Hand-over note after a visit to a firm that equips rehabilitation clinics.

The firm wants a powered lower-limb exoskeleton in which patients relearn to walk, with a therapist behind them. It fits out each clinic, trains the staff and does its own repairs with ordinary hand tools. It expects to take 60 a year.

Patients weigh up to 100 kg. They measure 380 to 470 mm from hip to knee, 480 to 540 mm from knee to floor in shoes, and 300 to 370 mm across the hips. They keep their own shoes on, up to 90 mm wide at the arch. The next patient should be set up within ten minutes, at settings that staff can read off. Patients arrive by wheelchair and move across sideways, so neither side may be blocked. Leg padding must come out for washing.

It should walk 20 steps a minute, and sit down on and rise from an ordinary chair. Hips need 95 degrees forward and 15 back, knees 100. The ankle must take 95 N m, the whole patient leaning on one forefoot. The therapist may pull with 400 N on each hand. After a stop or a power failure, a standing patient must sink slowly, not drop. IEC 80601-2-78 applies.

Mass is 20 kg at most with battery. It must walk between parallel bars 700 mm apart, and stand out no more than 150 mm behind the patient's back. The firm's chargers suit 25.2 V batteries; the draw may reach 650 W. One battery should last an hour's walking and be changed without tools. Use is indoors, with daily disinfectant wipes.

Works cost should stay near €16,000, with no more than €10,000 of tooling in all.

We have a general machine shop, sheet-metal work, painting and assembly. Suppliers cover castings, forgings, mouldings, extrusions, printed plastics, springs, sewn goods and electronics.

**Design reasoning**

## What the heaviest patient asks of a joint

The stance knee stays within 8 degrees of straight. With the longest leg setting, 490 mm of thigh and 440 mm of shank, the knee then lies 490 × 440 × sin 8° / 928 = 32 mm off the line from hip to ankle. Patient and robot above it weigh about 115 kg, so it needs 1,130 N × 0.032 m = 36 N m.

With the foot off the floor, the worst hip load is a leg held straight out at the longest setting. The patient's thigh, shank and foot give 9.81 × (10 × 0.21 + 4.6 × 0.68 + 1.4 × 0.95) = 64 N m. The robot's own leg, about 7 kg at 0.4 m, adds 28. That makes 92 N m, for short spells.

Twenty steps a minute leave 3 s a step. If the swinging knee bends 60 degrees in 1 s, it peaks near 120 degrees a second.

## One drive, used four times

A ball screw across the knee is the first alternative. Over 100 degrees its lever falls to cos 50° = 64 per cent at both ends, and the bent end is where rising from a chair needs most torque. A rotary drive on the joint's axis keeps its torque throughout.

I take a flat 90 mm frameless motor, 0.7 N m rated and 1.6 N m peak, with a size 25 strain wave reducer of 100:1. At 75 per cent efficiency it gives 0.7 × 100 × 0.75 = 52 N m. I set the peak at 110 N m, below the 120 that the motor would allow. The motor's 220 W at 0.7 N m is 314 rad/s, or 180 degrees a second at the joint.

The reducer's crossed roller bearing carries the limb. Twelve M4 screws on a 76 mm circle take the output: 110 N m needs 2.9 kN of grip, and 12 × 3 kN × 0.15 gives 5.4. A lug in an arc of the output cup is the hard stop. The knee's lug meets at 2 degrees past straight, with no overrun.

The same drive at hips and knees makes 240 a year of one kind, which serves the cost aim and the buyer's spares.

## Ankles without motors

Powered ankles would add two motors and reducers at 1.31 kg each, 2.6 kg before housings, against a 20 kg limit. The ankle is a friction pivot instead. Three nested disc springs press 2,040 N on two acetal faces: 2 × 2,040 N × 0.2 × 14.9 mm = 12 N m. A slack calf pulls the toe down with an estimated 5 to 10, so the foot should stay up through the swing. That is to be tested, also with stiff calves; a fourth spring would give 16.

The foot hangs on a 3 mm spring stainless plate, bent under the shoe. In its own plane the 42 mm strip carries 95,000 / (3 × 42² / 6) = 108 MPa. At the bend the load twists it, so there it widens to 116 mm. I estimate 590 MPa against a yield of 965, still to be tested.

## A thigh that shortens past its own electronics

At 380 mm, two joint housings of 124 mm across leave 256 mm between them. Two driver boards of 84 mm leave 88. A telescope in one layer needs 90 mm of travel plus its grip, so it doesn't fit.

The thigh therefore has two layers. The upper frame lies outside with the hip's motor outboard; the lower frame lies inside with the knee's motor inboard. Two slotted rails slide in rebates and are clamped by M5 screws. The range is 370 to 490 mm, and dots 10 mm apart show the setting.

## Getting in from a wheelchair

Lifting off a whole leg means handling about 8 kg beside a patient. I hinge each pelvis arm on an upright 12 mm shaft, so that the leg swings out by 90 degrees. A 10 mm sprung pin, 32 mm from the hinge's axis, locks it shut. The arm's block slides on the rear beam for hip width.

## Where the hip torque goes

Both hips at peak push chest and sacrum apart: 220 N m / 0.26 m = 846 N. The seat plate takes one end, two trunk wings the other. The wings hang on an 8 mm yoke of 7075. At the widest setting its slotted section carries about 423 N × 160 mm / (35 × 8² / 6) = 180 MPa; I estimate 360 at the slot's end, against a yield near 500. Dots beside the slots show the wings' span. At the innermost dot the plate carries 423 N × 135 mm / (30 × 8² / 6) = 178 MPa; should a dot 0.4 mm deep double that, it is still no worse than the slot's end. The 144 N m named below would bring that end to 471, so the yoke must be thicker, and its fatigue life worked out.

The therapist's handles are bent 12 mm bar of 6061. If one leg of a handle took all 400 N at 54 mm, its threaded section would see 136 MPa, against a yield of at least 240.

## Keeping the back thin

A battery behind the control box would stand about 200 mm behind the patient's back. I put it above the box, on a rail behind the upright, which gives 126 mm. It lifts off after one thumb screw.

## Making sixty a year

Moulds for covers and casting patterns for left and right frames would use up the tooling budget for 60 of each hand. So frames, hangers and shanks are milled from 7075, with inside corners that suit 14 and 10 mm cutters. Brackets, rails and plates are laser-cut, some of them bent. Motor housings, shafts and pins are turned. Covers, wings, boxes and foot trays are printed in PA12 powder, where a left and a right cost no tool. Motors, reducers, bearings, seals, cells, connectors and switches are bought.

## Power, stopping and cables

Seven cells in series give 25.2 V, and four in parallel give 11.6 Ah, or 292 Wh. At 650 W the pack supplies 26 A, or 31 A when nearly empty at 21 V, which a 30 A blade fuse still carries for short peaks; each leg has 20 A. Sitting down feeds energy back, so above 30.7 V a chopper loads an 8.2 ohm resistor with 30.7² / 8.2 = 115 W.

Holding brakes would add mass and length at every joint. Instead, normally closed relays short each motor's windings when power or the release line goes. I estimate that a knee then yields at 30 degrees a second under 100 N m.

One harness hangs in a free loop from the box to each thigh. A second cable goes on to the knee's driver, with slack for the thigh's travel. No cable crosses the knee.

## Building and repairing it

Motors are built first, then each drive on its thigh frame. The thigh halves are joined while both trays are open, so that the nuts can be held. The waist starts from the rear beam: handles, arms, back plate with its boards, box, seat plate and back support. Legs, battery and belts follow. A thigh cover comes off with three screws, and cuff pads peel out and bare the cuff's screws.

## Check against the brief

The model that follows doesn't yet have three changes named here: parts that come off by hand for the transfer, stronger reducers with a thicker yoke, and numbers and strap scales for the settings. It can't be released without them, the tests still open, the quotes, and the firm's answers on mass and chargers.

- Patient sizes: met. Thigh 370 to 490 mm for 380 to 470, knee 455 to 545 above the plate under the shoe for 480 to 540, between hip pads 272 to 412 for 300 to 370, shoe room 96 for 90.
- Ten-minute change: to be tested. Readable settings: missed as drawn, with dots but no numbers. Width, depth, thigh and shank have their dots. Yoke, wings and cuffs would otherwise be set by eye, so dots also stand beside the slots of upright, yoke and cuff brackets, and are read at the screw's middle. They are 10 mm apart, but 5 on the brackets, which shift only 5 each way and are read with the cuff laid open. Their numbers must be laser-marked after anodising. The cuff straps need a printed scale, numbered every 10 mm and read at the edge of the cuff's opening.
- Sideways transfer: missed as drawn. Each leg opens 90 degrees, but its thigh cuffs then stand beside the chair at seat height. Both, the bracket under the thigh and that side's trunk wing, which stands 103 mm ahead of the back pad, must come off by hand once the leg is open, on fastenings that still carry the drives' torque; the transfer is then to be tested. Washable leg padding: met.
- Joint ranges: met. Hip 108 forward and 21 back for 95 and 15, knee 112 for 100.
- Twenty steps a minute: enough speed by calculation, to be tested.
- Chair: missed without help. The heaviest patient needs about 1,040 N × 0.25 m / 2 = 130 N m a knee against 110; arms or therapist give the rest. The drives need 120:1 reducers of a stronger type, since flat ones of size 25 bear only about 117 N m at repeated peaks: 1.6 × 120 × 0.75 = 144 N m, at 150 degrees a second. Rising is then to be tested, since lever and efficiency are estimates. Frames, yoke and cuffs must be checked for 144 N m, and all may grow heavier.
- Ankle at 95 N m: to be tested. Handles at 400 N: the bar holds by calculation, its lugs are to be tested.
- Sinking slowly: to be tested. The motors damp and don't hold, so the therapist must lower the patient.
- IEC 80601-2-78 and disinfectant: to be tested.
- Mass: missed. Waist 5.1 kg and two legs with their arms at 8.95 kg make 23 kg. Motors and reducers alone are 5.2 kg, and I see no cheap cure: can the firm accept 23 kg, and what the stronger drives add?
- Parallel bars: met as drawn, 603 mm at the widest setting; the stronger reducers are longer, and the width they add must be checked against the 97 mm left. Behind the back: met, 126 mm of 150.
- Tool-free battery change: met. 25.2 V: met as the nominal 7 × 3.6 V, but the pack is full at 29.4. Do the firm's chargers reach that? If not, chargers or pack must change. The 650 W limit and the hour's walking: to be tested; the hour allows a mean of 290 W. Four motors giving 220 W each would take over 880, so the main board must cap them.
- Repairs with hand tools: met for whole modules, which hex-socket screws join; the motors are bonded and pressed, and are exchanged whole.
- Cost: not costed, nor is the tooling; quotes must show both against €16,000 and €10,000. One common drive, passive ankles and parts without moulds or patterns serve it.

design.py (build123d, millimetres) builds the pieces and their assembly, and ends with product, the parts list, where each made piece names the folder of its shop programs. Its other words: bodies: what moves as one, the first standing still; joins: how the copies of a body hold; joints: a tree, each at 0 in the pose drawn; flexible: thin and springy; stops: copies that meet at the end of a range; couples: gears, screws, belts and cables; springs: their two ends; cables: drawn only; order: each copy with the way it comes from, and how far; show: about six seconds of the product at work; carries: the load of its use; yearly: how many are made in a year; spec: the ratings, loads, sizes and flows of such a product; drives: what moves each axis; tools: tool points with their payload; balances: it walks, flies, swims or balances. Part 1 of 4:

FILE: design.py
"""Powered lower-limb exoskeleton for gait training: four strain wave drives, passive ankles, hand-set lengths.

Leg pieces are drawn as for the left leg: X backward, Y up, Z outward from the wearer's middle at the narrowest setting.
Waist pieces have X to the wearer's right, Y up from the hip axis, Z backward. Drive pieces have Z along the joint's axis,
from the reducer's seat toward the output, and Y along the thigh.
"""
import math
from functools import cache

from build123d import *


# ---- Settings, ranges and stance
THIGH, THIGH_RANGE = 370, (370, 490)
SHANK, SHANK_RANGE = 360, (350, 440)
WIDTH, WIDTH_RANGE = 20, (0, 70)  # a side: 320 to 460 between the hangers
DEPTH, DEPTH_RANGE = 15, (-30, 30)
ANKLE_HEIGHT = 115
HIP_RANGE, KNEE_RANGE, ANKLE_RANGE, OPEN_RANGE = (-21, 108), (-2, 112), (-25, 15), (0, 90)
LIMB_KG = (10, 4.6, 1.4)  # thigh, shank and foot of a wearer of 100 kg
RATED_NM, PEAK_NM, TRUNK_ARM, ANKLE_NM = 52, 110, 260, 95  # a drive; chest straps to seat pad; the whole wearer on the tray's front edge
LEAN, LEFT_HIP, LEFT_KNEE, RIGHT_HIP = 5, -2, 7.8, 19.5

# ---- Standard screws: pitch, clearance hole, head diameter and height, key
PITCH = {3: 0.5, 4: 0.7, 5: 0.8, 6: 1.0}
CLEAR = {3: 3.4, 4: 4.5, 5: 5.5, 6: 6.6}
HEADS = {"ISO4762": {3: (5.5, 3, 2.5), 4: (7, 4, 3), 5: (8.5, 5, 4), 6: (10, 6, 5)},
         "ISO7380": {3: (5.7, 1.65, 2), 4: (7.6, 2.2, 2.5), 5: (9.5, 2.75, 3)},
         "ISO10642": {3: (6.72, 1.86, 2), 4: (8.96, 2.48, 2.5), 5: (11.2, 3.1, 3)}}
INSERT_D, INSERT_L = 4, 5
NUT_W, NUT_T, NUT_END, NUT_PIN = 10, 5, 6, 7.5  # nut bars that run in the setting slots
TIGHT, SLIP, LEAD_IN = -0.02, 0.03, 0.5  # reamed dowel holes; chamfer of every seat
BIG_R, MID_R = 7.5, 5.5  # inside corners that the 14 and 10 mm cutters leave

# ---- Drive, the same at hips and knees
JOINT_R, RING_H, LUG_H, LUG_HALF, OVERRUN = 62, 9, 14, 6, 1.5
RATIO = 100
GEAR_D, GEAR_H, GEAR_PCD = 110, 19, 102  # size 25 flat hat reducer: outer ring
SPLINE_D, SPLINE_H, SPLINE_PCD, FLEX_D = 84, 22, 76, 62  # its output ring
WAVE_Z, WAVE_WEB, WAVE_BORE, WAVE_PCD = 13, 4, 11, 18
BOLTS, DOWEL_D, DOWEL_DEEP = 12, 3, 6
DOWEL_SLOT, MOTOR_DOWEL_HOLE = (4, 3.05), 3.2  # the pilots centre the reducer; its dowels only clock it, each in a radial slot
FLOOR, FRAME_BORE = 4, 92
SHIELD_Z, CAN_FLANGE_Z, CAN_D, CAN_FLOOR_Z, CAN_END_Z, CAN_BOSS_Z, CAN_BOSS_D = -6.5, -9.5, 94.5, -23.5, -25.5, -29.5, 48
STATOR_D, STATOR_BORE, STACK, WINDING_D, WINDING = 90, 54, (-19, -9), 85, (-22.5, -5.5)
STACK_PLAY = 0.5  # between the laminations and the end shield's pilot: a stack may be a sheet too long
ROTOR_D, ROTOR_BORE, ROTOR = 53, 30, (-20, -8)
FRONT_BEARING, FRONT_BEARING_Z = (25, 37, 7), -3.5  # 6805, clearance C3
REAR_BEARING, REAR_BEARING_Z = (15, 24, 5), -28  # 6802, clearance C3
FRONT_TIGHT, REAR_TIGHT = 0.015, 0.012  # their journals are k6, drawn at the upper limit
SEAL_TRACK, SEAL_D, SEAL_W, SEAL_Z, NOSE_D, NOSE_Z = 24, 32, 4, 6.5, 44, 11
SHAFT_BORE, SHAFT_NOSE, SPINDLE_D, SPINDLE, RING_MAGNET = 7, 15, 6, (-30, 28), (12, 18, 2)
SPINDLE_SPIGOT, SPINDLE_SEAT = 4.01, 4 + TIGHT  # pressed into the output cup with retaining compound
V_RING = (10, 3, 5)  # VA-6: lip, fitted length (3.7 free), and its bore before it is stretched over the spindle
SEAL_WASHER_D, SEAL_WASHER_T = 25, 1
V_RING_Z = WAVE_Z + WAVE_WEB + SEAL_WASHER_T
MAGNET_Z, MAGNET_SEAT = -30.2, 4.1
LEAD_R, LEAD_ANGLE, LEAD_WINDOW, LEAD_BUSH_T, CORE_D, CORE_PITCH = 38.5, 72, (18, 7.5), 3, 2.3, 2.6  # three leads of 1.5 mm2; their plug passes the window
SKIRT_Z, SKIRT_BORE, LUG_CLEAR_Z, CUP_FLOOR_Z, CUP_RECESS_Z, CUP_Z, RIM_Z, CUP_BOSS = 9.5, 112, 14.5, 20.5, 24, 26, 28, (11, V_RING_Z + V_RING[1])
CAP_D, CAP_Z, CAP_WALL, CAP_FIX_R, CAP_TURN = 118, 34, 2, 50, 15
CAP_MAGNET, CAP_MAGNET_ANGLES = (8, 3), (90, 210, 330)
CAP_PEG, CAP_PEG_ANGLES, NAIL_NOTCH = (4.4, 3), (30, 150), (14, 3.2, 1)
BOARD_T, BOARD_CORNER, BOARD_HOLE = 1.6, 3, 3.2
ENCODER_Z, ENCODER_SIZE, ENCODER_MID, ENCODER_HOLES = -32, (46, 58), 14, [(-19, 0), (19, 0)]
DRIVER_SIZE, DRIVER_Z, DRIVER_FIX, LAND_Z = (78, 84), -9, (20, 18), -8
DRIVER_LAYOUT = {"motor": ("motor", (-18, -32), 180), "onward": ("bus", (0, -32), 180), "encoder": ("signal", (18, -37), 180), "bus": ("bus", (0, 32), 0)}  # kind of plug, place, turn
ENCODER_LAYOUT = {"encoder": ("signal", (-11, 38), 0)}
HIP_DRIVER_Y, KNEE_DRIVER_Y = 142, 124
PLUG_SIZES = {"bus": (19, 20, 10), "motor": (14, 20, 6), "signal": (13, 10, 4.4), "battery": (16, 20, 9)}  # header with its plug in
HEADER_PINS = {  # Mini-Fit, MR30, XT60: holes for the pins, and for the pegs or anchor legs
    "bus": [(1.8, [(x, y) for x in (-6.3, -2.1, 2.1, 6.3) for y in (-2.75, 2.75)]), (3, [(-6.3, 10.05), (6.3, 10.05)])],
    "motor": [(1.9, [(-3.5, 0), (0, 0), (3.5, 0)]), (1, [(-6.5, 10), (6.5, 10)])],
    "battery": [(2.7, [(-3.6, 0), (3.6, 0)]), ((1.7, 0.6), [(-6.75, 6), (6.75, 6)])]}

# ---- Thigh
HIP_SEAT, KNEE_SEAT, WALL = 188, 187, 2.5
TRAY = [(0, 0, JOINT_R), (-32, -224, 30), (24, -208, 30)]  # circles that the thigh cover is drawn round
CROWN_Z, CROWN_Y, CROWN_R, COVER_H, COVER_EDGE, COVER_WALL = 231.5, -75, 1700, 7.5, 5, 2
RAIL_X, RAIL_W, RAIL_Z, RAIL_PLAY = (-53, 45), 16, 190, 0.1
EAR_Y, EAR_Z, BED_Z, GROOVE_Z, LOWER_GROOVE_Z = (-252, -239), 198, 195, 193, 184.5
MARK_D, MARK_DEEP, MARK_PITCH = 2.5, 0.4, 10  # dots by which the settings are read, from the thigh's length to the cuffs' depth
SLOT_FOOT, HORN_Y, HORN_Z = (62, 72), 283, 183
COVER_POSTS, COVER_TAB_Z, COVER_TAB = [(-26, -75), (26, -75)], 207, (12, 9)
PORT_ANGLE, PORT_HALF, PORT_Z, HARNESS_D, HARNESS_R = 106, 14, (203, 218), 7, 53.5
PORT_WINDOW, PORT_WINDOW_ANGLE = (9, 7.6), 105  # cuts back the two lips of the harness's slanted hole, so that they end blunt
HARNESS_SAG = {"left": -82, "right": -99}  # foot of the free loop, 390 long, as each hip stands
PASS_Y, PASS_SIZE = -81, (10.5, 24)  # way of the knee cable through the floor
DUCT_Y, DUCT_W, DOME_W, DUCT_Z, KNEE_CABLE_D, KNEE_CABLE_Z, KNEE_CABLE_WAY = (-100, -64), 68, 28, 163, 6, 169, 181
CABLE_WAY_W, CABLE_WAY_R = 20, 2  # both mouths of the knee cable's way are rounded, for the cable and the hand
LOWER_TOP, LOWER_RIM, PANEL_Z, PANEL_WALL = 268, 158, 149, 2
KNEE_BOSS = (116, 100, 2)  # the inner panel swells over the knee's motor: foot, top, height
BROW_Y, BROW_R = (230, 246), 20  # the top front corner is cut away, so that 25 is left for a finger between thigh and pelvis arm at full flexion, at every setting
PANEL_RIBS, PANEL_FIX, FLOOR_POCKET = (110, 160, 210), [(-33, 222), (-44, 52)], (-43, 35, 88, 208)
CUFF_RAIL_W, CUFF_RAIL_Y, CUFF_RAIL_T, RAIL_BLOCK_Y = 50, (63, 305), 5, 236  # its end stays 6 short of the hip cap
HEAD_X, HEAD_JOG, HEAD_SLOT = 11, (200, 230), (16, 286, 27)  # the rail's head lies behind the thigh's middle for the same finger's room; its slots: to each side, height, length
RAIL_FOOT, RAIL_FOOT_Y, RAIL_POST_D, RAIL_POSTS = (-51, 42), (85, 141), 12, [(-40, 74), (31, 74)]  # the foot takes the thigh cuff's twist on two posts 71 apart
CUFF_RAIL_FIX = RAIL_POSTS + [(HEAD_X + x, y) for x in (-16, 16) for y in (242, 261)]
HIP_LUG, KNEE_LUG = 90 - sum(HIP_RANGE) / 2, 90 + sum(KNEE_RANGE) / 2  # each stop lug lies midway in its arc at half travel

# ---- Shank and foot
TONGUE_SEAT, TONGUE_TOP, TONGUE_END, TONGUE_SLOPE, TONGUE_CROWN = 167, 210, -133, 25, 130
SHANK_Y, SHANK_W, SHANK_Z, SHANK_APEX, SHANK_CROWN = (-64, -301), (70, 49), 150, (176, 168.5), 66
SHANK_FIX, SHANK_DOWELS = [(-25, -75), (25, -75), (-12, -119), (12, -119)], [(0, -71), (0, -124)]
SHANK_POCKET, SHANK_WAIST_POCKET, TONGUE_POCKET_Z, SEAT_SKIN, CHANNEL_POCKET = (-18, 18, -110, -78), (-18, 18, -149, -129), 187, 3, 4
SLIDER_W, SLIDER_Z, SLIDER_SLOT, SLIDER_SLOT_FOOT, SLIDER_TOP = 40, (150.3, 162.5), 14, 32, 207
KEY_Y, KEY_L, CLAMP_PITCH, CLAMP_SIZE = -265, 44, 30, (26, 56, 4)
ANKLE_FACE, SPACER_T, BLADE_T, BLADE_W, BLADE_R = 155, 1.5, 3, 42, 15
FLARE_STEP, BLADE_FLARE = 15, {-1: (0, 1, 3, 7, 14, 24, 35, 45, 52, 56, 57), 1: (0, 0.5, 1, 2, 3.5, 7, 11, 15, 17)}  # width that toe and heel edge gain at each step of so many degrees, down to the floor
PIVOT_D, PIVOT_Z, PIVOT_FLANGE, BUSH_D, STEP_Y = 16, (143.5, 159.5), 22, 19, 17
STOP_GAP, HORN_TIP = 30, 3  # between the slider's two lands; radius at the tip of the ankle plate's horn
WASHER_PIN_R, WASHER_PIN_D, WASHER_PIN_Z, WASHER_PIN_SPARE = 15, 4, (147.8, 159.8), 3  # degrees to spare at each end of its slot
DISC_SPRING, DISC_SPRINGS, WASHER_T, ANKLE_CAP_T = (16.3, 31.5, 0.8, 1.1), 3, 1.5, 3.2  # DIN 2093 C, nested, each squeezed from 1.85 to 680 N, so that the ankle slips at 12 N m
TREAD_T, SOLE_T, FOOT_MID, FOOT_W, FOOT_X, FOOT_WALL, HEEL_TOP = 2, 5, 87, 110, (-95, 66), 4, -65
SOLE_Y = -ANKLE_HEIGHT + TREAD_T + SOLE_T
BLADE_Z = ANKLE_FACE - SPACER_T - BLADE_T / 2
BLADE_PATH = [(BLADE_Z, 40), (BLADE_Z, -28, BLADE_R), (136, -62, BLADE_R), (136, SOLE_Y + BLADE_T / 2, BLADE_R), (48, SOLE_Y + BLADE_T / 2)]
SOLE_FIX = [(x, z) for x in (-30, 35) for z in (-26, 0, 26)]
INSTEP_AT, INSTEP_TILT, INSTEP_W, INSTEP_H, INSTEP_SLOT = (-60, -89), 26, 48, 69, 4

# ---- Pelvis
BEAM_Y, BEAM_H, BEAM_HALF, BEAM_Z, BEAM_SKIN = 110, 108, 168, (140, 156), 2
ARM_H, ARM_Z, ARM_FRONT, ARM_WEB, ARM_SKIN = 78, (150, 168), -56, 157, 2.5
KEY_ROW, KEY_W, KEY_H, KEYWAY_H, KEY_PLAY, NUT_SEAT = 25, 10.4, 3, 3.5, 0.1, 148
KEY_RUN = 1  # the round end of a hanger's key lies this far beyond its last screw
HINGE, FINGER_R, HINGE_D, HINGE_HEAD, HINGE_THREAD = (120.5, 154), 14, 12, (17, 3), 11
HINGE_BUSH = (14, 20, 15, 1)  # flanged bush: outside, flange, length, flange thickness
KNUCKLE_Y, KNUCKLE_R, FINGER_Y, MID_FINGER, GAP_Z = (9, 29), 12.5, 30.1, 7, 133
BLOCK_FRONT, BLOCK_SEAT, BLOCK_END, BLOCK_FIX = 126, 133.5, 38, (46, 88)
LOCK_D, LOCK_AT, LOCK_Y, LOCK_NECK, LOCK_TRAVEL, LOCK_THREAD = 10, (117.5, 122), (1.5, 19.5), 7, 7, 9  # 32 from the hinge's axis
LOCK_GUIDE, KNOB_L = (4, 14, 1), 20  # spigot, flange and its thickness; the knob's shank
TAIL_X, TAIL_Z, TAIL_RAMP, LOCK_BED = (110, 126), 113, (124, 1, 138), 110  # the middle finger's tail; its ramps' start, foot and end
LOCK_SPRING = dict(wire=0.8, outer=9.4, active_coils=6, free_length=24)
SIGHT_Z, SIGHT_D, NECK_HOLE, NECK_POCKET, NECK_SKIN = 66, 8, (42, 73), (17, 69, 94, 126), 3
NECK_X, NECK_TOP, HANGER_FIX = (9, 77), 148, (24, 44, 64)
KEYPAD_X, KEYPAD_SIZE, KEYPAD_LEAD_X, KEY_X, KEY_PITCH, KEY_D = -37, (32, 72, 1.6), -28, 6.5, 17, 14
LIGHTS, LIGHT_X, LIGHT_W = {"Light bar": (-29, 16), "Lamp": (23, 29)}, -10, 4
KEYPAD_BUSH, LEAD_D, LEAD_CLIP_X, LEAD_CLIP_H = (11, 13, 9), 3, 10, 3.5  # bore, outside and length of the bush; the lead and its clip
BELT_X, BELT_H, STRIP_PITCH, STRIP_W, STRIP_T = -46, 60, 26, 20, 2
HIP_PAD = (32, 64, 10)
HANDLE_D, HANDLE_SPAN, HANDLE_REACH, HANDLE_BEND, HANDLE_ANGLE, HANDLE_AT = 12, 94, 54, 18, 20, (177, 138)
LUG_FIX, LUG_T, LUG_W, LUG_HEAD, HANDLE_THREAD = (110, 124, 138, 157), 12, 14, (-10, -4.5), 15  # the head's front and screw seat, along the handle
LOW_LUG, BEAM_REBATE = (11, 17, 20), (3.5, 6)  # the lower lug's front, screw seat and face, along the handle; with the rebate it leaves room for the opened leg

# ---- Back
UPRIGHT_Z, UPRIGHT_NECK_Z, UPRIGHT_Y, UPRIGHT_W, SHOULDER_Y, SHOULDER_W = (122, 140), 130, (71, 351), 48, (151, 262), 90
UPRIGHT_SKIN, UPRIGHT_FIX = 3, [(-35, 158), (35, 158), (0, 110), (0, 85)]
TRUNK_SET = -12  # height of the yoke in its slot
YOKE_T, YOKE_Y, YOKE_RISE, YOKE_REACH, YOKE_FIX, YOKE_HUB, YOKE_TIP = 8, 300, 13, 140, (290, 310), (4, 24), 13
YOKE_SINK = (10.5, 3)  # the yoke's screws lie under the upright's face
YOKE_SLOT = 6  # for the wings' screws, and wide enough for the laser in this plate
WING_T, WING_SIDE, WING_R, WING_Y, WING_FRONT, WING_FIX, WING_SLOT_X, WING_SLOTS = 5, 147, (48, 62), (192, 331), 4, (50, 50 + STRIP_PITCH), 14, (231, 295)
WING_ROOT_T, WING_NUT_W, WING_TRAVEL = 14, 18, (-6, 62)  # 272 to 405 between the wings
DOCK_Y, DOCK_Z, DOCK_W, DOCK_FIX = (186, 271), (140, 145, 149), (44, 60), [(x, y) for x in (-13, 13) for y in (196, 253)]
LATCH_Z, LATCH_DEEP, DOCK_FLARE, DOCK_POCKET, DOCK_SKIN = 144.5, 8, (3, 2, 12), (-17, 17, 204, 245), 2  # the slot's mouth widens to the front and the back over a length
LATCH_HEAD = 12  # the thumb screw's head passes behind the yoke
CASE_HALF, CASE_Y, CASE_Z, CASE_WALL, LID_T = 88, (165, 277), (141, 233), 2.5, 3
PACK, PACK_AT = (136, 78, 68), (0, 221, 189)  # 7S4P of 18650 cells with protection board
LID_FIX = [(z, y) for z in (157, 216) for y in (172, 270)]
PLATE_T, BOX_Y, BOX_HALF, BOX_DEEP, BOX_BELLY, BOX_WALL, BOX_SEAT = 1.5, (-64, 85, 160), (100, 142), 214, 224, 2, 6
PLATE_FIX = [(x, y) for x in (-24, 24) for y in (76, 140)]
BOX_FIX = [(s * x, y) for x, y in ((88, -52), (88, 74), (88, 100), (92, 151)) for s in (-1, 1)]
BOX_SEAM, BOX_LAP = 0.2, (150, 5, 1.5)  # the box is two shells, which lap: width, length, thickness
CLINCH = (5.4, 7.9, 0.9, 2)  # M4 self-clinching nut: shank and body, and their heights
SOUND_AT, SOUND_D, SOUND_PITCH = (26, -42), 3, 5  # holes over the buzzer
SOCKET_X, SOCKET_Z, SOCKET_D, SOCKET_FIX, PLUG_L, BATTERY_PLUG_Z, BLADE_FIX = 122, 186, 20, 16, 84, 185, 18
STOP_AT, STOP_WELL_D, STOP_Z, SWITCH_AT, SWITCH_WELL, SWITCH_Z = (119, 128), 34, 205, (-119, 128), (30, 24), 207
KEYPAD_SOCKET, KEYPAD_PLUG_L = (-100, -32, 166), 36  # M8 round connector
DUMP_Y, DUMP_SIZE, DUMP_FIX = 110, (28, 15, 14), [(-9.15, -9.9), (9.15, 9.9)]  # 25 W aluminium-housed resistor
CUT_OUT, CUT_OUT_CLIP = (15, 7, 4), (8, 0.5, 9)  # bimetal switch, and its clip: width, thickness, legs
STANDOFF_L = 10
POWER_SIZE, POWER_Y, POWER_HOLES = (170, 66), 28, [(x, y) for x in (-80, 0, 80) for y in (-24, 8)]
POWER_LAYOUT = {"left": ("bus", (-64, 24), 0), "switch": ("bus", (-40, 24), 0), "dump": ("motor", (-20, 24), 0), "battery": ("battery", (0, 24), 0),
                "stop": ("signal", (40, 28), 0), "right": ("bus", (64, 24), 0), "link": ("signal", (66, -28), 180)}
FUSE_PEG, FUSE_PEG_D = (15.75, 15.6), 2.4  # ATO blade fuse holder
MAIN_SIZE, MAIN_Y, MAIN_HOLES = (90, 48), -32, [(x, y) for x in (-40, 40) for y in (-19, 19)]
MAIN_LAYOUT = {"link": ("signal", (40, 0), -90), "keypad": ("signal", (-40, 0), 90)}
SEAT_FIX, SEAT_FIX_Y, SEAT_T, SEAT_R, SEAT_TILT, SEAT_PAD = (-90, -20, 20, 90), 65, 3, 15, 5, (200, 112, 15)
SEAT_VENT_D, SEAT_VENTS = 22, [(x, y) for x in range(-75, 76, 30) for y in (-46, -18)]
BACK_PAD, BACK_PAD_Y = (68, 90, 15), 213
LUMBAR_PAD, LUMBAR_PAD_Y = (46, 88, 15), 120

# ---- Cuffs and belts: middle lines, with inside radii
WEB_T, WEB_W, PAD_T, BRACKET_H, BRACKET_BACK, BRACKET_END, BRACKET_PLAY = 2, 46, 6, 58, 72, 23, 5
BRACKETS = {"Thigh": (PANEL_Z, 6, 36, (31, 92)), "Shin": (SHANK_Z, 5, 25, (31, 105))}  # seat, thickness, inside radius, and the two slots, which keep clear of the bend
THIGH_BRACKET_Y, SHIN_BRACKET_Y, UPPER_CUFF_Y = 112, -165, 196
STRAP_SLOT, ROOT_SLOT, CUFF_SHIFT = 6, 27, {"Thigh": 0, "Shin": -STRIP_PITCH / 2, "Upper": 0}
THIGH_BRACKET_FIX, SHIN_BRACKET_FIX = [(x, y) for x in (-17, 17) for y in (-13, 13)], [(-25.5, 0), (25.5, 0)]
CUFF_STRIP, CUFF_FIX = (48, 18, 4), [(0, s * STRIP_PITCH / 2) for s in (-1, 1)]  # lies inside each cuff, under its pad
CUFFS = {"Shin": ((-58, BRACKET_BACK), (20, 142), 84, 51), "Thigh": ((-78, BRACKET_BACK), (4, 140), 92, 57), "Upper": ((-90, 74), (-6, PANEL_Z), 76, 63)}  # X, Z, height, outer radius
TAPE_T, TAPE_W = 1, 38  # hook tape, which grips the looped face of cuffs and webbing with 7 N a square centimetre
CHEST_TAIL, CHEST_TAPE, INSTEP_LAP = 10, 45, (30, 80)  # a chest strap's ends from the middle; the degrees of its bend that their tape covers; the same up the instep strap's arch
STRAP_WRAP = {"Shin": 50, "Thigh": 55, "Upper": 90}  # degrees that each strap's free end runs round the back of its cuff
PELVIC_FRONT, PELVIC_R, TRUNK_FRONT, TRUNK_H, TRUNK_T, CHEST_R = -116, 90, -100, 116, 3, 104

BACKWARD = Plane.XZ  # sketches in plan: backward and outward
ACROSS = Plane((0, 0, 0), x_dir=(0, 0, 1), z_dir=(-1, 0, 0))  # sketches with Z to the right and Y up
HIP_JOINT = Plane((0, 0, HIP_SEAT), x_dir=(1, 0, 0), z_dir=(0, 0, -1))
KNEE_JOINT = Plane.XY.offset(KNEE_SEAT)
CUT, KEEP = Mode.SUBTRACT, Mode.INTERSECT


# ---- Sketches and features that many pieces share
def polar(radius, angle):
    return radius * math.cos(math.radians(angle)), radius * math.sin(math.radians(angle))


def bolt_circle(pcd, count=BOLTS):
    return [polar(pcd / 2, (k + 0.5) * 360 / count) for k in range(count)]


def closed(edges):
    face = Face(Wire(edges))
    return face if face.normal_at().Z > 0 else -face


def outline(*corners):
    """A face from corners (x, y) or (x, y, radius)."""
    turns, edges = [], []
    for k, corner in enumerate(corners):
        here, radius = Vector(corner[:2]), corner[2] if len(corner) > 2 else 0
        back, on = ((Vector(c[:2]) - here).normalized() for c in (corners[k - 1], corners[(k + 1) % len(corners)]))
        half = math.radians(back.get_angle(on)) / 2
        run = radius / math.tan(half)
        turns.append((here + back * run, here + on * run))
        if radius:
            edges.append(Edge.make_three_point_arc(turns[-1][0], here + (back + on).normalized() * (radius / math.sin(half) - radius), turns[-1][1]))
    edges += [Edge.make_line(a[1], b[0]) for a, b in zip(turns, turns[1:] + turns[:1]) if (a[1] - b[0]).length > 1e-6]
    return closed(edges)


def panel(x0, x1, y0, y1, radius=0):
    return outline((x0, y0, radius), (x1, y0, radius), (x1, y1, radius), (x0, y1, radius))


def tangent(a, b):
    """The outward normal of the line that touches circles a and b, going anticlockwise."""
    return math.degrees(math.atan2(b[1] - a[1], b[0] - a[0]) - math.acos((a[2] - b[2]) / math.dist(a[:2], b[:2])))


def hull(circles, inset=0):
    """A face drawn round circles (x, y, radius), which are listed anticlockwise."""
    at = lambda c, angle: Vector(c[:2]) + Vector(polar(c[2] - inset, angle))
    edges = []
    for before, here, after in zip(circles[-1:] + circles[:-1], circles, circles[1:] + circles[:1]):
        start, end = tangent(before, here), tangent(here, after)
        edges += [Edge.make_three_point_arc(at(here, start), at(here, start + (end - start) % 360 / 2), at(here, end)), Edge.make_line(at(here, end), at(after, end))]
    return closed(edges)


def slot(a, b, width):
    return hull([(*a, width / 2), (*b, width / 2)])


def oblong(length, width):
    return slot(((width - length) / 2, 0), ((length - width) / 2, 0), width)


def disc(d, at=(0, 0)):
    return Pos(*at) * Face(Wire.make_circle(d / 2))


def sector(r0, r1, middle, half):
    inner, outer = ([polar(r, middle + k * half) for k in (-1, 0, 1)] for r in (r0, r1))
    return closed([Edge.make_three_point_arc(*inner), Edge.make_line(inner[2], outer[2]), Edge.make_three_point_arc(*outer), Edge.make_line(outer[0], inner[0])])


def band(path, thick):
    """The section of a bent strip, from its middle line: corners (x, y, inside radius)."""
    ways = [(Vector(b[:2]) - Vector(a[:2])).normalized() for a, b in zip(path, path[1:])]
    sides = {1: [], -1: []}
    for corner, into, out in zip(path, ways[:1] + ways, ways + ways[-1:]):
        mitre = Vector(-into.Y - out.Y, into.X + out.X) / (1 + into.dot(out))
        for side, corners in sides.items():
            p = Vector(corner[:2]) + mitre * side * thick / 2
            corners.append((p.X, p.Y, corner[2] + thick * (into.cross(out).Z * side < 0) if len(corner) > 2 else 0))
    return outline(*sides[1], *sides[-1][::-1])


def slab(face, z0, z1, mode=Mode.ADD, on=Plane.XY):
    """Extrudes a sketch between two heights over a plane."""
    extrude(on.offset(z0) * face, amount=z1 - z0, dir=on.z_dir, mode=mode)


def turned(*corners, mode=Mode.ADD, on=Plane.XY):
    """Revolves a section of corners (diameter, z) or (diameter, z, radius) about the plane's axis."""
    section = Plane(on.origin, x_dir=on.x_dir, z_dir=-on.y_dir) * outline(*[(c[0] / 2, *c[1:]) for c in corners])
    revolve(section, axis=Axis(on.origin, on.z_dir), mode=mode)


def rounds(d, spots, z0, z1, mode=Mode.ADD, on=Plane.XY):
    with Locations(*[on.location * Pos(x, y, (z0 + z1) / 2) for x, y in spots]):
        Cylinder(d / 2, abs(z1 - z0), mode=mode)


def holes(d, spots, z0, z1, on=Plane.XY):
    rounds(d, spots, z0, z1, CUT, on)


def blind_threads(m, spots, z0, z1, on=Plane.XY):
    """Tapped from z0 to z1, and drilled two pitches further."""
    holes(m, spots, z0, z1, on)
    holes(m - PITCH[m], spots, z1, z1 + math.copysign(2 * PITCH[m], z1 - z0), on)


def blind_reamed(d, spots, z0, z1):
    """Reamed from z0 to z1; the drill goes a little further."""
    holes(d, spots, z0, z1)
    holes(round(d - 0.2, 1), spots, z1, z1 + math.copysign(0.6, z1 - z0))


def cones(d, spots, z, way, on=Plane.XY):
    """90 degree sinks of diameter d at height z, which narrow in the given way."""
    with Locations(*[on.location * Pos(x, y, z) * Rot(0 if way > 0 else 180, 0, 0) for x, y in spots]):
        Cone(d / 2, 0.5, d / 2 - 0.5, align=(Align.CENTER, Align.CENTER, Align.MIN), mode=CUT)


def countersunk(m, spots, z0, z1, on=Plane.XY):
    holes(CLEAR[m], spots, z0, z1, on)
    cones(HEADS["ISO10642"][m][0], spots, z0, z1 - z0, on)


def counterbored(m, spots, z0, seat, z1, on=Plane.XY):
    holes(CLEAR[m], spots, z0, z1, on)
    holes(HEADS["ISO4762"][m][0] + 1.5, spots, z0, seat, on)


def seat(d, z0, z1, on=Plane.XY, at=(0, 0), mode=CUT):
    """A bore from z0 to z1 with a lead-in at its mouth."""
    mouth = z0 + math.copysign(LEAD_IN, z1 - z0)
    turned((0, z0), (d + 2 * LEAD_IN, z0), (d, mouth), (d, z1), (0, z1), mode=mode, on=Plane(on.location * Pos(*at)))


def nearest(shapes, *point):
    return min(shapes, key=lambda s: s.distance_to(Vector(*point)))


def other_hand(piece):
    with BuildPart() as part:
        add(piece)
        mirror(about=Plane.YZ, mode=Mode.REPLACE)
    return part.part


# ---- Drive
GEAR_BOLTS, SPLINE_BOLTS, WAVE_BOLTS = bolt_circle(GEAR_PCD), bolt_circle(SPLINE_PCD), bolt_circle(WAVE_PCD, 4)
GEAR_DOWEL, SPLINE_DOWEL = [(0, GEAR_PCD / 2)], [(0, SPLINE_PCD / 2)]
DRIVER_HOLES = [(i * DRIVER_FIX[0], j * DRIVER_FIX[1]) for i in (-1, 1) for j in (-1, 1)]
CAN_PLAY, SPIGOT_PLAY, PILOT_PLAY = 0.06, 0.04, 0.016  # the three pilots that centre the wave generator leave it 0.024 off at most
RECESS_D = WINDING_D + 2
LEAD_PLACE = Pos(*polar(LEAD_R, LEAD_ANGLE)) * Rot(0, 0, LEAD_ANGLE - 90)


@cache
def make_end_shield():
    """Carries the rotor's front bearing and the lip seal, and centres the motor in the thigh frame."""
    spigot, pilot, bearing_end = FRAME_BORE - PILOT_PLAY, STATOR_D - CAN_PLAY, FRONT_BEARING_Z + FRONT_BEARING[2]
    end = STACK[1] + STACK_PLAY
    with BuildPart() as part:
        turned((0, end), (pilot - 0.6, end), (pilot, end + 0.3), (pilot, SHIELD_Z), (GEAR_D, SHIELD_Z), (GEAR_D, -FLOOR), (spigot, -FLOOR),
               (spigot, -1 - LEAD_IN), (spigot - 2 * LEAD_IN, -1), (NOSE_D, -1), (NOSE_D, NOSE_Z - LEAD_IN), (NOSE_D - 2 * LEAD_IN, NOSE_Z), (0, NOSE_Z))
        holes(RECESS_D, [(0, 0)], end, FRONT_BEARING_Z)
        seat(FRONT_BEARING[1] + SLIP, FRONT_BEARING_Z, bearing_end)
        seat(SEAL_D, NOSE_Z, bearing_end)
        holes(CLEAR[4], GEAR_BOLTS, SHIELD_Z, -FLOOR)
        holes(MOTOR_DOWEL_HOLE, GEAR_DOWEL, SHIELD_Z, -FLOOR)
    return part.part


@cache
def make_motor_housing():
    """Holds the stator, the rear bearing and the encoder board."""
    with BuildPart() as part:
        turned((0, SHIELD_Z), (GEAR_D, SHIELD_Z), (GEAR_D, CAN_FLANGE_Z), (CAN_D, CAN_FLANGE_Z), (CAN_D, CAN_END_Z + LEAD_IN), (CAN_D - 2 * LEAD_IN, CAN_END_Z),
               (CAN_BOSS_D, CAN_END_Z), (CAN_BOSS_D, CAN_BOSS_Z + LEAD_IN), (CAN_BOSS_D - 2 * LEAD_IN, CAN_BOSS_Z), (0, CAN_BOSS_Z))
        seat(STATOR_D, SHIELD_Z, STACK[0])
        holes(RECESS_D, [(0, 0)], STACK[0], CAN_FLOOR_Z)
        seat(REAR_BEARING[1] + SLIP, CAN_FLOOR_Z, REAR_BEARING_Z - 0.5)
        holes(20, [(0, 0)], CAN_FLOOR_Z, CAN_BOSS_Z)
        holes(CLEAR[4], GEAR_BOLTS, SHIELD_Z, CAN_FLANGE_Z)
        holes(MOTOR_DOWEL_HOLE, GEAR_DOWEL, SHIELD_Z, CAN_FLANGE_Z)
        holes(3, ENCODER_HOLES, CAN_FLOOR_Z, CAN_BOSS_Z)
        slab(LEAD_PLACE * oblong(*LEAD_WINDOW), CAN_END_Z, CAN_FLOOR_Z, CUT)
    return part.part


@cache
def make_lead_bush():
    """Slit, so that it goes round the stator's leads once their plug is through the window."""
    long, wide = LEAD_WINDOW
    with BuildPart() as part:
        slab(oblong(long - 0.1, wide - 0.1), 0, LEAD_BUSH_T)
        slab(oblong(2 * CORE_PITCH + CORE_D + 0.2, CORE_D + 0.2), 0, LEAD_BUSH_T, CUT)
        slab(panel(-0.25, 0.25, -wide, 0), 0, LEAD_BUSH_T, CUT)
    return part.part


@cache
def make_seal_washer():
    """Under the wave generator's screws; the spindle's V-ring runs on it and keeps the grease from the encoders."""
    with BuildPart() as part:
        with BuildSketch():
            Circle(SEAL_WASHER_D / 2)
            Circle(SHAFT_BORE / 2, mode=CUT)
            with Locations(*WAVE_BOLTS):
                Circle(CLEAR[3] / 2, mode=CUT)
        extrude(amount=SEAL_WASHER_T)
    return part.part


@cache
def make_rotor_shaft():
    """Hollow, so that the output's encoder spindle can pass; the front bearing goes over the lip seal's track without touching it."""
    front, rear, rotor, pilot, tail = FRONT_BEARING[0] + FRONT_TIGHT, REAR_BEARING[0] + REAR_TIGHT, ROTOR_BORE - 0.05, WAVE_BORE - PILOT_PLAY, RING_MAGNET[0] - 0.05
    shoulder, journal = REAR_BEARING_Z + REAR_BEARING[2], FRONT_BEARING_Z + FRONT_BEARING[2]
    with BuildPart() as part:
        turned((SHAFT_BORE, SHAFT_NOSE), (pilot - 0.6, SHAFT_NOSE), (pilot, SHAFT_NOSE - 0.3), (pilot, WAVE_Z), (SEAL_TRACK - 1, WAVE_Z), (SEAL_TRACK, WAVE_Z - 1),
               (SEAL_TRACK, journal + 1), (front, journal), (front, FRONT_BEARING_Z), (28, FRONT_BEARING_Z), (28, ROTOR[1] + 1), (rotor - 1, ROTOR[1] + 1), (rotor, ROTOR[1] + 0.5), (rotor, ROTOR[0]), (34, ROTOR[0]), (34, ROTOR[0] - 2),
               (17.5, ROTOR[0] - 2), (17.5, shoulder), (rear, shoulder), (rear, MAGNET_Z + RING_MAGNET[2] + 0.3), (rear - 0.6, MAGNET_Z + RING_MAGNET[2]),
               (tail, MAGNET_Z + RING_MAGNET[2]), (tail, MAGNET_Z + 0.3), (tail - 0.6, MAGNET_Z), (SHAFT_BORE, MAGNET_Z))
        blind_threads(3, WAVE_BOLTS, WAVE_Z, WAVE_Z - 7.5)
    return part.part


@cache
def make_encoder_spindle():
    """Brings the output's angle through the rotor to the encoder board; its spigot, pressed in up to the shoulder, holds it on the axis."""
    with BuildPart() as part:
        turned((0, SPINDLE[0]), (SPINDLE_D, SPINDLE[0]), (SPINDLE_D, CUP_BOSS[1]), (SPINDLE_SPIGOT, CUP_BOSS[1]),
               (SPINDLE_SPIGOT, SPINDLE[1] - 0.4), (SPINDLE_SPIGOT - 0.4, SPINDLE[1]), (0, SPINDLE[1]))
        holes(MAGNET_SEAT, [(0, 0)], SPINDLE[0], MAGNET_Z + 2)
    return part.part


def dowel_slot(at, z0, z1, joint):
    slab(Pos(*at) * Rot(0, 0, 90) * oblong(*DOWEL_SLOT), z0, z1, CUT, joint)


def reducer_seat(joint, lug, half=LUG_HALF):
    """On a thigh frame: the ring that centres the reducer, its stop lug, and the motor's holes."""
    rounds(2 * JOINT_R - 0.6, [(0, 0)], 0, RING_H, on=joint)
    slab(sector(SKIRT_BORE / 2, JOINT_R - 0.6, lug, half), RING_H, LUG_H, on=joint)
    seat(GEAR_D, RING_H, 0, joint)
    seat(FRAME_BORE, -FLOOR, 0, joint)
    holes(CLEAR[4], GEAR_BOLTS, -FLOOR, 0, joint)
    dowel_slot(GEAR_DOWEL[0], -FLOOR, 0, joint)


def driver_land(joint, y):
    """On a thigh frame: the land that cools the driver board, with four tapped bosses."""
    (x1, y1), spots = DRIVER_FIX, [(x, y + v) for x, v in DRIVER_HOLES]
    slab(panel(-x1 - 4.5, x1 + 4.5, y - y1 - 4.5, y + y1 + 4.5, 4.5), LAND_Z, -1, on=joint)
    rounds(8, spots, LAND_Z, DRIVER_Z, on=joint)
    blind_threads(3, spots, DRIVER_Z, DRIVER_Z + 5.5, joint)


def output_cup(joint, travel):
    """On hanger and knee output: the cup over the reducer, with the arc in which the stop lug runs."""
    rounds(2 * JOINT_R, [(0, 0)], SKIRT_Z, RIM_Z, on=joint)
    holes(CAP_D + 0.6, [(0, 0)], CUP_Z, RIM_Z, joint)
    seat(SKIRT_BORE, SKIRT_Z, CUP_FLOOR_Z, joint)
    seat(SPLINE_D, CUP_FLOOR_Z, SPLINE_H, joint)
    holes(FLEX_D + 4, [(0, 0)], SPLINE_H, CUP_RECESS_Z, joint)
    rounds(CUP_BOSS[0], [(0, 0)], CUP_BOSS[1], SPINDLE[1], on=joint)
    seat(SPINDLE_SEAT, CUP_BOSS[1], SPINDLE[1], joint)
    slab(sector(SKIRT_BORE / 2 - 1, JOINT_R + 1, 90, (travel[1] - travel[0]) / 2 + LUG_HALF + OVERRUN), SKIRT_Z, LUG_CLEAR_Z, CUT, joint)
    holes(CLEAR[4], SPLINE_BOLTS, SPLINE_H, CUP_Z, joint)
    dowel_slot(SPLINE_DOWEL[0], SPLINE_H, CUP_Z, joint)


def cap_shell():
    inside = CAP_D - 2 * CAP_WALL
    turned((0, CAP_Z), (CAP_D, CAP_Z, 4), (CAP_D, CUP_Z), (inside, CUP_Z), (inside, CAP_Z - CAP_WALL, 2), (0, CAP_Z - CAP_WALL))


CAP_FIX = [(0, -CAP_FIX_R), (0, CAP_FIX_R)]
CAP_MAGNETS, CAP_PEGS = ([polar(CAP_FIX_R, angle) for angle in angles] for angles in (CAP_MAGNET_ANGLES, CAP_PEG_ANGLES))


@cache
def make_hip_cap():
    with BuildPart() as part:
        cap_shell()
        rounds(8, CAP_FIX, CUP_Z, CAP_Z - CAP_WALL)
        countersunk(3, CAP_FIX, CAP_Z, CUP_Z)
    return part.part


@cache
def make_knee_cap():
    """Lies in the knee output's rim on three pairs of magnets, so that no screw shows; two pegs keep it from turning off them, and a nail lifts it by the notch below."""
    (d, thick), (wide, high, deep) = CAP_MAGNET, NAIL_NOTCH
    with BuildPart() as part:
        cap_shell()
        rounds(d + 3.5, CAP_MAGNETS, CUP_Z, CAP_Z - CAP_WALL)
        holes(d + 0.2, CAP_MAGNETS, CUP_Z, CUP_Z + thick)
        for at in CAP_PEGS:
            tip = CUP_Z - CAP_PEG[1]
            turned((0, tip), (CAP_PEG[0] - 1, tip), (CAP_PEG[0], tip + LEAD_IN), (CAP_PEG[0], CAP_Z - CAP_WALL), (0, CAP_Z - CAP_WALL), on=Plane((*at, 0)))
        slab(sector(CAP_D / 2 - deep, CAP_D / 2 + 1, -90, math.degrees(wide / CAP_D)), CUP_Z, CUP_Z + high, CUT)
    return part.part


def under_header(layout, x=0, y=0):
    """A place on a board, counted from the middle of a header's pins."""
    kind, at, turn = layout
    return tuple(Vector(at) + Vector(x, y - PLUG_SIZES[kind][1] / 4).rotate(Axis.Z, turn))[:2]


def pin_holes(layouts):
    return [(d, [under_header(layout, *pin) for pin in pins]) for layout in layouts.values() for d, pins in HEADER_PINS.get(layout[0], ())]


def board(size, screws, middle=0, more_holes=()):
    with BuildPart() as part:
        with BuildSketch():
            with Locations((0, middle)):
                RectangleRounded(*size, BOARD_CORNER)
            for d, spots in [(BOARD_HOLE, screws), *more_holes]:
                with Locations(*spots):
                    SlotOverall(*d, rotation=90, mode=CUT) if isinstance(d, tuple) else Circle(d / 2, mode=CUT)
        extrude(amount=BOARD_T)
    return part.part


@cache
def make_encoder_board():
    return board(ENCODER_SIZE, ENCODER_HOLES, ENCODER_MID)


@cache
def make_driver_board():
    return board(DRIVER_SIZE, DRIVER_HOLES, more_holes=pin_holes(DRIVER_LAYOUT))


@cache
def make_power_board():
    return board(POWER_SIZE, POWER_HOLES, more_holes=[*pin_holes(POWER_LAYOUT), (FUSE_PEG_D, [FUSE_PEG])])


@cache
def make_main_board():
    return board(MAIN_SIZE, MAIN_HOLES)


# ---- Thigh
THIGH_TRAVEL = THIGH_RANGE[1] - THIGH_RANGE[0]
EARS = list(zip(RAIL_X, EAR_Y))
HORNS = [(x, HORN_Y) for x in RAIL_X]
END_WAY = Vector(polar(1, tangent(TRAY[1], TRAY[2])))
END_WALL = Plane((Vector(TRAY[1][:2]) + Vector(TRAY[2][:2])) / 2 + END_WAY * TRAY[1][2] + Vector(0, 0, COVER_TAB_Z), x_dir=(0, 0, 1), z_dir=END_WAY)  # toward the knee


def crown(drop, mode):
    """The thigh cover's arch, so far under its outer face."""
    rounds(2 * (CROWN_R - drop), [(CROWN_Z - CROWN_R, CROWN_Y)], -80, 80, mode, ACROSS)


@cache
def make_upper_frame():
    """Tray that holds the hip's motor and driver; the lower frame's rails slide in the rebates of its back."""
    rear = Vector(polar(1, tangent(TRAY[2], TRAY[0])))
    base = [TRAY[0], (*EARS[0], JOINT_R + RAIL_X[0]), (*EARS[1], JOINT_R - rear.dot(Vector(EARS[1])))]
    flanks = RAIL_X[0] + RAIL_W / 2 + RAIL_PLAY, RAIL_X[1] - RAIL_W / 2 - RAIL_PLAY
    high = HORN_Y - THIGH_RANGE[0]
    with BuildPart() as part:
        slab(hull(TRAY), EAR_Z, CROWN_Z)
        crown(COVER_H, KEEP)
        slab(hull(base), HIP_SEAT, EAR_Z)
        slab(hull(TRAY, WALL), BED_Z, CROWN_Z, CUT)
        holes(GEAR_D + 3, [(0, 0)], HIP_SEAT + FLOOR, BED_Z)
        slab(panel(flanks[0] + 2, flanks[1] - 2, -212, -62, BIG_R), HIP_SEAT + WALL, BED_Z, CUT)
        reducer_seat(HIP_JOINT, HIP_LUG)
        driver_land(HIP_JOINT, HIP_DRIVER_Y)
        for x, flank, out in zip(RAIL_X, flanks, (-80, 80)):
            slab(outline((flank, -280), (flank, high + 17, BIG_R), (out, high + 17), (out, -280)), HIP_SEAT, RAIL_Z, CUT)
            slab(slot((x, high), (x, high - THIGH_TRAVEL - NUT_PIN + 1), CLEAR[5]), RAIL_Z, BED_Z, CUT)
            slab(slot((x, high + 4), (x, high - THIGH_TRAVEL - 8), KEY_W), GROOVE_Z, BED_Z, CUT)
        holes(CLEAR[5], EARS, RAIL_Z, EAR_Z)
        holes(DOWEL_D + 0.1, [(x, y + NUT_PIN) for x, y in EARS], RAIL_Z, RAIL_Z + 4)
        holes(CLEAR[3], COVER_POSTS, HIP_SEAT, BED_Z)
        countersunk(3, [(0, 0)], 0, -WALL, END_WALL)
        slab(slot((0, PASS_Y - 7), (0, PASS_Y + 7), PASS_SIZE[0]), HIP_SEAT, BED_Z, CUT)
        slab(sector(JOINT_R - 5, JOINT_R + 1, PORT_ANGLE, PORT_HALF), PORT_Z[0], CROWN_Z, CUT)
    return part.part


@cache
def make_thigh_cover():
    """Comes off the built leg: two screws from the wearer's side, and one through the end wall into its tab."""
    wide, deep = COVER_TAB
    with BuildPart() as lip:
        slab(hull(TRAY, WALL + 0.3), PORT_Z[0], CROWN_Z)
        slab(hull(TRAY, WALL + 2), PORT_Z[0], CROWN_Z, CUT)
        crown(1.5, KEEP)
        crown(COVER_H + 2.5, CUT)
        slab(sector(JOINT_R - 8, JOINT_R, PORT_ANGLE + 6, PORT_HALF + 12), PORT_Z[0], CROWN_Z, CUT)
    with BuildPart() as room:
        slab(hull(TRAY, WALL + 1), PORT_Z[0], CROWN_Z)
        crown(COVER_WALL, KEEP)
    with BuildPart() as posts:
        rounds(9, COVER_POSTS, HIP_SEAT + WALL, CROWN_Z)
        slab(panel(-wide / 2, CROWN_Z - COVER_TAB_Z, -wide / 2, wide / 2, 3), -WALL - deep, -WALL, on=END_WALL)
        crown(1, KEEP)
    with BuildPart() as part:
        slab(hull(TRAY), PORT_Z[0], CROWN_Z + 1)
        crown(0, KEEP)
        fillet(part.faces().sort_by(Axis.Z)[-1].edges(), COVER_EDGE)
        crown(COVER_H - 0.2, CUT)
        add(room.part, mode=CUT)
        add([lip.part, posts.part])
        holes(INSERT_D, COVER_POSTS, HIP_SEAT + WALL, HIP_SEAT + WALL + 8)
        holes(INSERT_D, [(0, 0)], -WALL, -WALL - 7, END_WALL)
    return part.part


PORT_TOUCH = PORT_ANGLE + 27  # the harness runs straight from the port until it meets its circle round the motor


@cache
def make_cable_port():
    """Leads the harness through the notch in the upper frame's wall, and is the stop for its tie; the cover shuts it in."""
    half = (PORT_Z[1] - PORT_Z[0]) / 2
    with BuildPart() as part:
        slab(sector(JOINT_R - WALL - 0.2, JOINT_R + 0.2, PORT_ANGLE, PORT_HALF - 0.2), -half, half)
        slab(sector(JOINT_R + 0.2, JOINT_R + 1.7, PORT_ANGLE, PORT_HALF + 2), -half, half)
        slab(sector(JOINT_R - WALL - 1.7, JOINT_R - WALL - 0.2, PORT_ANGLE, PORT_HALF + 2), -half, half)
        holes(HARNESS_D + 0.2, [(0, 0)], 0, 60, Plane((*polar(HARNESS_R, PORT_TOUCH), 0), z_dir=(*polar(1, PORT_TOUCH - 90), 0)))
        slab(oblong(*PORT_WINDOW), HARNESS_R, JOINT_R + 5, CUT, Plane((0, 0, 0), x_dir=(*polar(1, PORT_WINDOW_ANGLE + 90), 0), z_dir=(*polar(1, PORT_WINDOW_ANGLE), 0)))
    return part.part

@cache
def make_cable_cover():
    """Covers the knee cable where it turns through the upper frame's floor; only its dome stands in the plane of the pelvis arm."""
    half = DOME_W / 2
    with BuildPart() as part:
        slab(panel(-half, half, *DUCT_Y, 4), DUCT_Z, HIP_SEAT)
        fillet(part.faces().sort_by(Axis.Z)[0].edges(), 3)
        slab(panel(-DUCT_W / 2, DUCT_W / 2, *DUCT_Y, 5), HORN_Z, HIP_SEAT)
        slab(panel(2 - half, half - 2, DUCT_Y[0] + 2, DUCT_Y[1] - 2, 2), DUCT_Z + 2, HIP_SEAT, CUT)
        counterbored(3, COVER_POSTS, HORN_Z, HIP_SEAT - WALL, HIP_SEAT)
        slab(panel(4 - half, half - 4, KNEE_CABLE_Z - 4, HIP_SEAT + 4, 3), -DUCT_Y[0] - 3, -DUCT_Y[0], CUT, BACKWARD)
    return part.part


HEAD_EDGES = (HEAD_X - CUFF_RAIL_W / 2, HEAD_X + CUFF_RAIL_W / 2)


def lower_outline(inset=0, brow=True):
    """The lower frame from the side; the waist above the knee lets the shank fold."""
    front, rear, top, head = RAIL_X[0] - RAIL_W / 2 + inset, RAIL_X[1] + RAIL_W / 2 - inset, LOWER_TOP - inset, HEAD_EDGES[0] + inset
    slope = math.atan2(BROW_Y[1] - BROW_Y[0], head - front)
    low, high = (y - inset * math.tan(math.pi / 4 - slope / 2) for y in BROW_Y)
    corner = [(front, low, 0 if inset else 3), (head, high, BROW_R + inset), (head, top, 4 - inset)] if brow else [(front, top, 8 - inset)]
    with BuildSketch() as sketch:
        Circle(JOINT_R - inset)
        add(outline((front, 0), *corner, (rear, top, 8 - inset), (rear, 68 + inset / 2, 8 - inset), (28 - inset, 38 + inset / 2), (0, 0)))
        fillet(nearest(sketch.vertices(), 38, 48), 10 + inset)
        fillet(nearest(sketch.vertices(), front, 11), 60 + inset)
    return sketch.face()


@cache
def make_lower_frame():
    """Tray that holds the knee's motor and driver, open toward the wearer, with two slotted rails."""
    floor, rail_seat, (front, rear) = KNEE_SEAT - FLOOR, PANEL_Z + CUFF_RAIL_T, HEAD_EDGES
    with BuildSketch() as room:
        add(lower_outline(WALL))
        add(panel(RAIL_X[0], rear, RAIL_BLOCK_Y, LOWER_TOP + 9, 4), mode=CUT)
        fillet(nearest(room.vertices(), rear, LOWER_TOP - WALL), MID_R)
        fillet([nearest(room.vertices(), x, y) for x, y in ((RAIL_X[0] - RAIL_W / 2, BROW_Y[0]), (front - 20, RAIL_BLOCK_Y))], MID_R)
    with BuildPart() as part:
        slab(lower_outline(), LOWER_RIM, HORN_Z)
        slab(lower_outline(brow=False), HORN_Z, KNEE_SEAT)
        for x, foot in zip(RAIL_X, SLOT_FOOT):
            slab(slot((x, foot), (x, HORN_Y), RAIL_W), KNEE_SEAT, RAIL_Z)
            slab(outline((x - RAIL_W / 2, LOWER_TOP - 8), (x + RAIL_W / 2, LOWER_TOP - 8), (x + RAIL_W / 2, HORN_Y + RAIL_W / 2, RAIL_W / 2), (x - RAIL_W / 2, HORN_Y + RAIL_W / 2, RAIL_W / 2)), HORN_Z, KNEE_SEAT)
        slab(room.face(), LOWER_RIM, floor, CUT)
        for x, way in zip(RAIL_X, (1, -1)):
            edge = x + way * RAIL_W / 2
            slab(outline((edge, LOWER_TOP, MID_R), (edge + way * MID_R, LOWER_TOP), (edge + way * MID_R, LOWER_TOP - 1), (edge - way, LOWER_TOP - 1), (edge - way, LOWER_TOP + MID_R), (edge, LOWER_TOP + MID_R)), HORN_Z, KNEE_SEAT)
        slab(panel(*FLOOR_POCKET, BIG_R), floor, KNEE_SEAT - WALL, CUT)
        reducer_seat(KNEE_JOINT, KNEE_LUG + OVERRUN / 2, LUG_HALF + OVERRUN / 2)  # the lug is longer on one side, which leaves the knee no overrun in extension
        driver_land(KNEE_JOINT, KNEE_DRIVER_Y)
        slab(panel(front, rear, RAIL_BLOCK_Y, LOWER_TOP, 4), rail_seat, LOWER_RIM)
        for way in (-1, 1):
            wall, lip = HEAD_X + way * CABLE_WAY_W / 2, HEAD_X + way * (CABLE_WAY_W / 2 + CABLE_WAY_R)
            slab(outline((HEAD_X, RAIL_BLOCK_Y - 1), (lip, RAIL_BLOCK_Y - 1), (lip, RAIL_BLOCK_Y), (wall, RAIL_BLOCK_Y, CABLE_WAY_R),
                         (wall, LOWER_TOP, CABLE_WAY_R), (lip, LOWER_TOP), (lip, LOWER_TOP + 1), (HEAD_X, LOWER_TOP + 1)), rail_seat, KNEE_CABLE_WAY, CUT)
        rounds(RAIL_POST_D, RAIL_POSTS, rail_seat, floor)
        rounds(8, PANEL_FIX, LOWER_RIM, floor)
        blind_threads(5, CUFF_RAIL_FIX, rail_seat, rail_seat + 12.5)
        blind_threads(3, PANEL_FIX, LOWER_RIM, LOWER_RIM + 8)
        for (x, ear), foot in zip(EARS, SLOT_FOOT):
            slab(slot((x, foot), (x, THIGH_RANGE[1] + ear + NUT_PIN), CLEAR[5]), floor, RAIL_Z, CUT)
            slab(slot((x, THIGH_RANGE[0] + ear - 4), (x, THIGH_RANGE[1] + ear + 7), KEY_W), LOWER_RIM, LOWER_GROOVE_Z, CUT)
        countersunk(5, HORNS, HORN_Z, RAIL_Z)
        holes(DOWEL_D + 0.1, [(x, y - NUT_PIN) for x, y in HORNS], HORN_Z, RAIL_Z)
        holes(MARK_D, [(RAIL_X[1] - 5.4, y) for y in range(SLOT_FOOT[1] + 4, THIGH_RANGE[1] + EAR_Y[1] - MARK_PITCH, MARK_PITCH)], RAIL_Z, RAIL_Z - MARK_DEEP)
    return part.part


@cache
def make_slide_nut():
    """Clamps the two thigh frames together; its dowel keeps it in line with the slot."""
    with BuildPart() as part:
        slab(slot((0, NUT_W / 2 - NUT_END), (0, NUT_PIN - 1), NUT_W), 0, NUT_T)
        holes(5, [(0, 0)], 0, NUT_T)
        holes(DOWEL_D + TIGHT, [(0, NUT_PIN)], 0, NUT_T)
    return part.part


def rail_outline(grow=0):
    half, (low, top), (front, rear), (foot, waist), (start, end) = CUFF_RAIL_W / 2, CUFF_RAIL_Y, RAIL_FOOT, RAIL_FOOT_Y, HEAD_JOG
    face = outline((front, low, 8), (rear, low, 8), (rear, foot, 20), (half, waist, 40), (half, start, 30), (HEAD_EDGES[1], end, 15), (HEAD_EDGES[1], top, 5),
                   (HEAD_EDGES[0], top, 5), (HEAD_EDGES[0], end, 15), (-half, start, 30), (-half, waist, 40), (front, foot, 20))
    return closed(face.outer_wire().offset_2d(grow).edges()) if grow else face


@cache
def make_inner_panel():
    """Closes the lower frame on the wearer's side; its ledges lie under the cuff rail, and a tongue shuts the gap that the front nut's groove leaves in the brow."""
    ledge, groove, (foot, top, high) = PANEL_Z + CUFF_RAIL_T, KEY_W / 2 - 0.3, KNEE_BOSS
    with BuildPart() as tongue:
        slab(lower_outline(), LOWER_RIM, LOWER_GROOVE_Z - NUT_T - 2)
        slab(lower_outline(WALL), LOWER_RIM, LOWER_GROOVE_Z, CUT)
        slab(panel(RAIL_X[0] - groove, RAIL_X[0] + groove, BROW_Y[0] - 5, LOWER_TOP), LOWER_RIM, LOWER_GROOVE_Z, KEEP)
    with BuildPart() as part:
        slab(lower_outline(), PANEL_Z, LOWER_RIM)
        fillet(part.faces().sort_by(Axis.Z)[0].edges(), 2.8)
        slab(lower_outline(WALL), PANEL_Z + PANEL_WALL, LOWER_RIM, CUT)
        for z, mode in ((PANEL_Z, Mode.ADD), (PANEL_Z + PANEL_WALL, CUT)):
            turned((0, z), (foot, z), (top, z - high, 20), (0, z - high), mode=mode)
        slab(rail_outline(2.3) & panel(-99, 99, 0, RAIL_BLOCK_Y), PANEL_Z + 1, ledge + 2)
        rounds(9, PANEL_FIX, PANEL_Z + 1, LOWER_RIM)
        for y in PANEL_RIBS:
            slab(panel(RAIL_X[0] - RAIL_W / 2 + 2, RAIL_X[1] + RAIL_W / 2 - 2, y - 0.8, y + 0.8), PANEL_Z + 1, ledge + 2)
        slab(rail_outline(0.3), PANEL_Z, ledge, CUT)
        slab(rail_outline(-2.7), PANEL_Z, LOWER_RIM, CUT)
        slab(panel(HEAD_EDGES[0] - 2.5, HEAD_EDGES[1] + 0.3, RAIL_BLOCK_Y - 0.3, LOWER_TOP + 9), PANEL_Z, LOWER_RIM, CUT)
        countersunk(3, PANEL_FIX, PANEL_Z, LOWER_RIM)
        add(tongue.part)
    return part.part


@cache
def make_cuff_rail():
    """Carries the thigh bracket and the upper cuff; no slot weakens it between its foot and its head."""
    aside, y, long = HEAD_SLOT
    with BuildPart() as part:
        with BuildSketch(Plane.XY.offset(PANEL_Z)):
            add(rail_outline())
            with Locations(*[(HEAD_X + s * aside, y) for s in (-1, 1)]):
                SlotOverall(long, STRAP_SLOT, rotation=90, mode=CUT)
        extrude(amount=CUFF_RAIL_T)
        countersunk(5, CUFF_RAIL_FIX, PANEL_Z, PANEL_Z + CUFF_RAIL_T)
        holes(4, [(x, THIGH_BRACKET_Y + y) for x, y in THIGH_BRACKET_FIX], PANEL_Z, PANEL_Z + CUFF_RAIL_T)
        holes(4, [(cuff_seat("Upper").origin.X, UPPER_CUFF_Y + y) for _, y in CUFF_FIX], PANEL_Z, PANEL_Z + CUFF_RAIL_T)
    return part.part


# ---- Shank
@cache
def make_knee_output():
    """The knee's output cup, with the tongue that cranks inward to the shank."""
    top, skirt, flare = SHANK_Y[0], KNEE_SEAT + SKIRT_Z, polar(JOINT_R, -38)
    waist, toe = (33, -72), (21, TONGUE_END + 4)
    heel = (waist[0] + (top - waist[1]) * (waist[0] - toe[0]) / (waist[1] - toe[1]), top, 10)
    tongue, foot = (outline(*half, (0, TONGUE_END - 1, 50), *[(-c[0], *c[1:]) for c in half[::-1]]) for half in ([flare, (*waist, 60), (*toe, 14)], [heel, (*toe, 14)]))
    with BuildPart() as part:
        slab(tongue, skirt, TONGUE_TOP)
        slab(foot, TONGUE_SEAT, skirt)
        rounds(2 * TONGUE_CROWN, [(0, -TONGUE_CROWN)], -120, 120, KEEP, Plane(Pos(0, top - 4, TONGUE_TOP) * Rot(90 + TONGUE_SLOPE, 0, 0)))
        output_cup(KNEE_JOINT, KNEE_RANGE)
        holes(CAP_MAGNET[0] + 0.1, CAP_MAGNETS, CUP_Z, CUP_Z - CAP_MAGNET[1], KNEE_JOINT)
        holes(CAP_PEG[0] + 0.4, CAP_PEGS, CUP_Z, CUP_Z - CAP_PEG[1] - 0.5, KNEE_JOINT)
        slab(panel(*SHANK_POCKET, BIG_R), TONGUE_SEAT, TONGUE_POCKET_Z, CUT)
        blind_threads(5, SHANK_FIX, TONGUE_SEAT, TONGUE_SEAT + 10)
        blind_reamed(5 + TIGHT, SHANK_DOWELS, TONGUE_SEAT, TONGUE_SEAT + 7)
    return part.part


CLAMP_FIX = [(0, KEY_Y + s * CLAMP_PITCH / 2) for s in (-1, 1)]
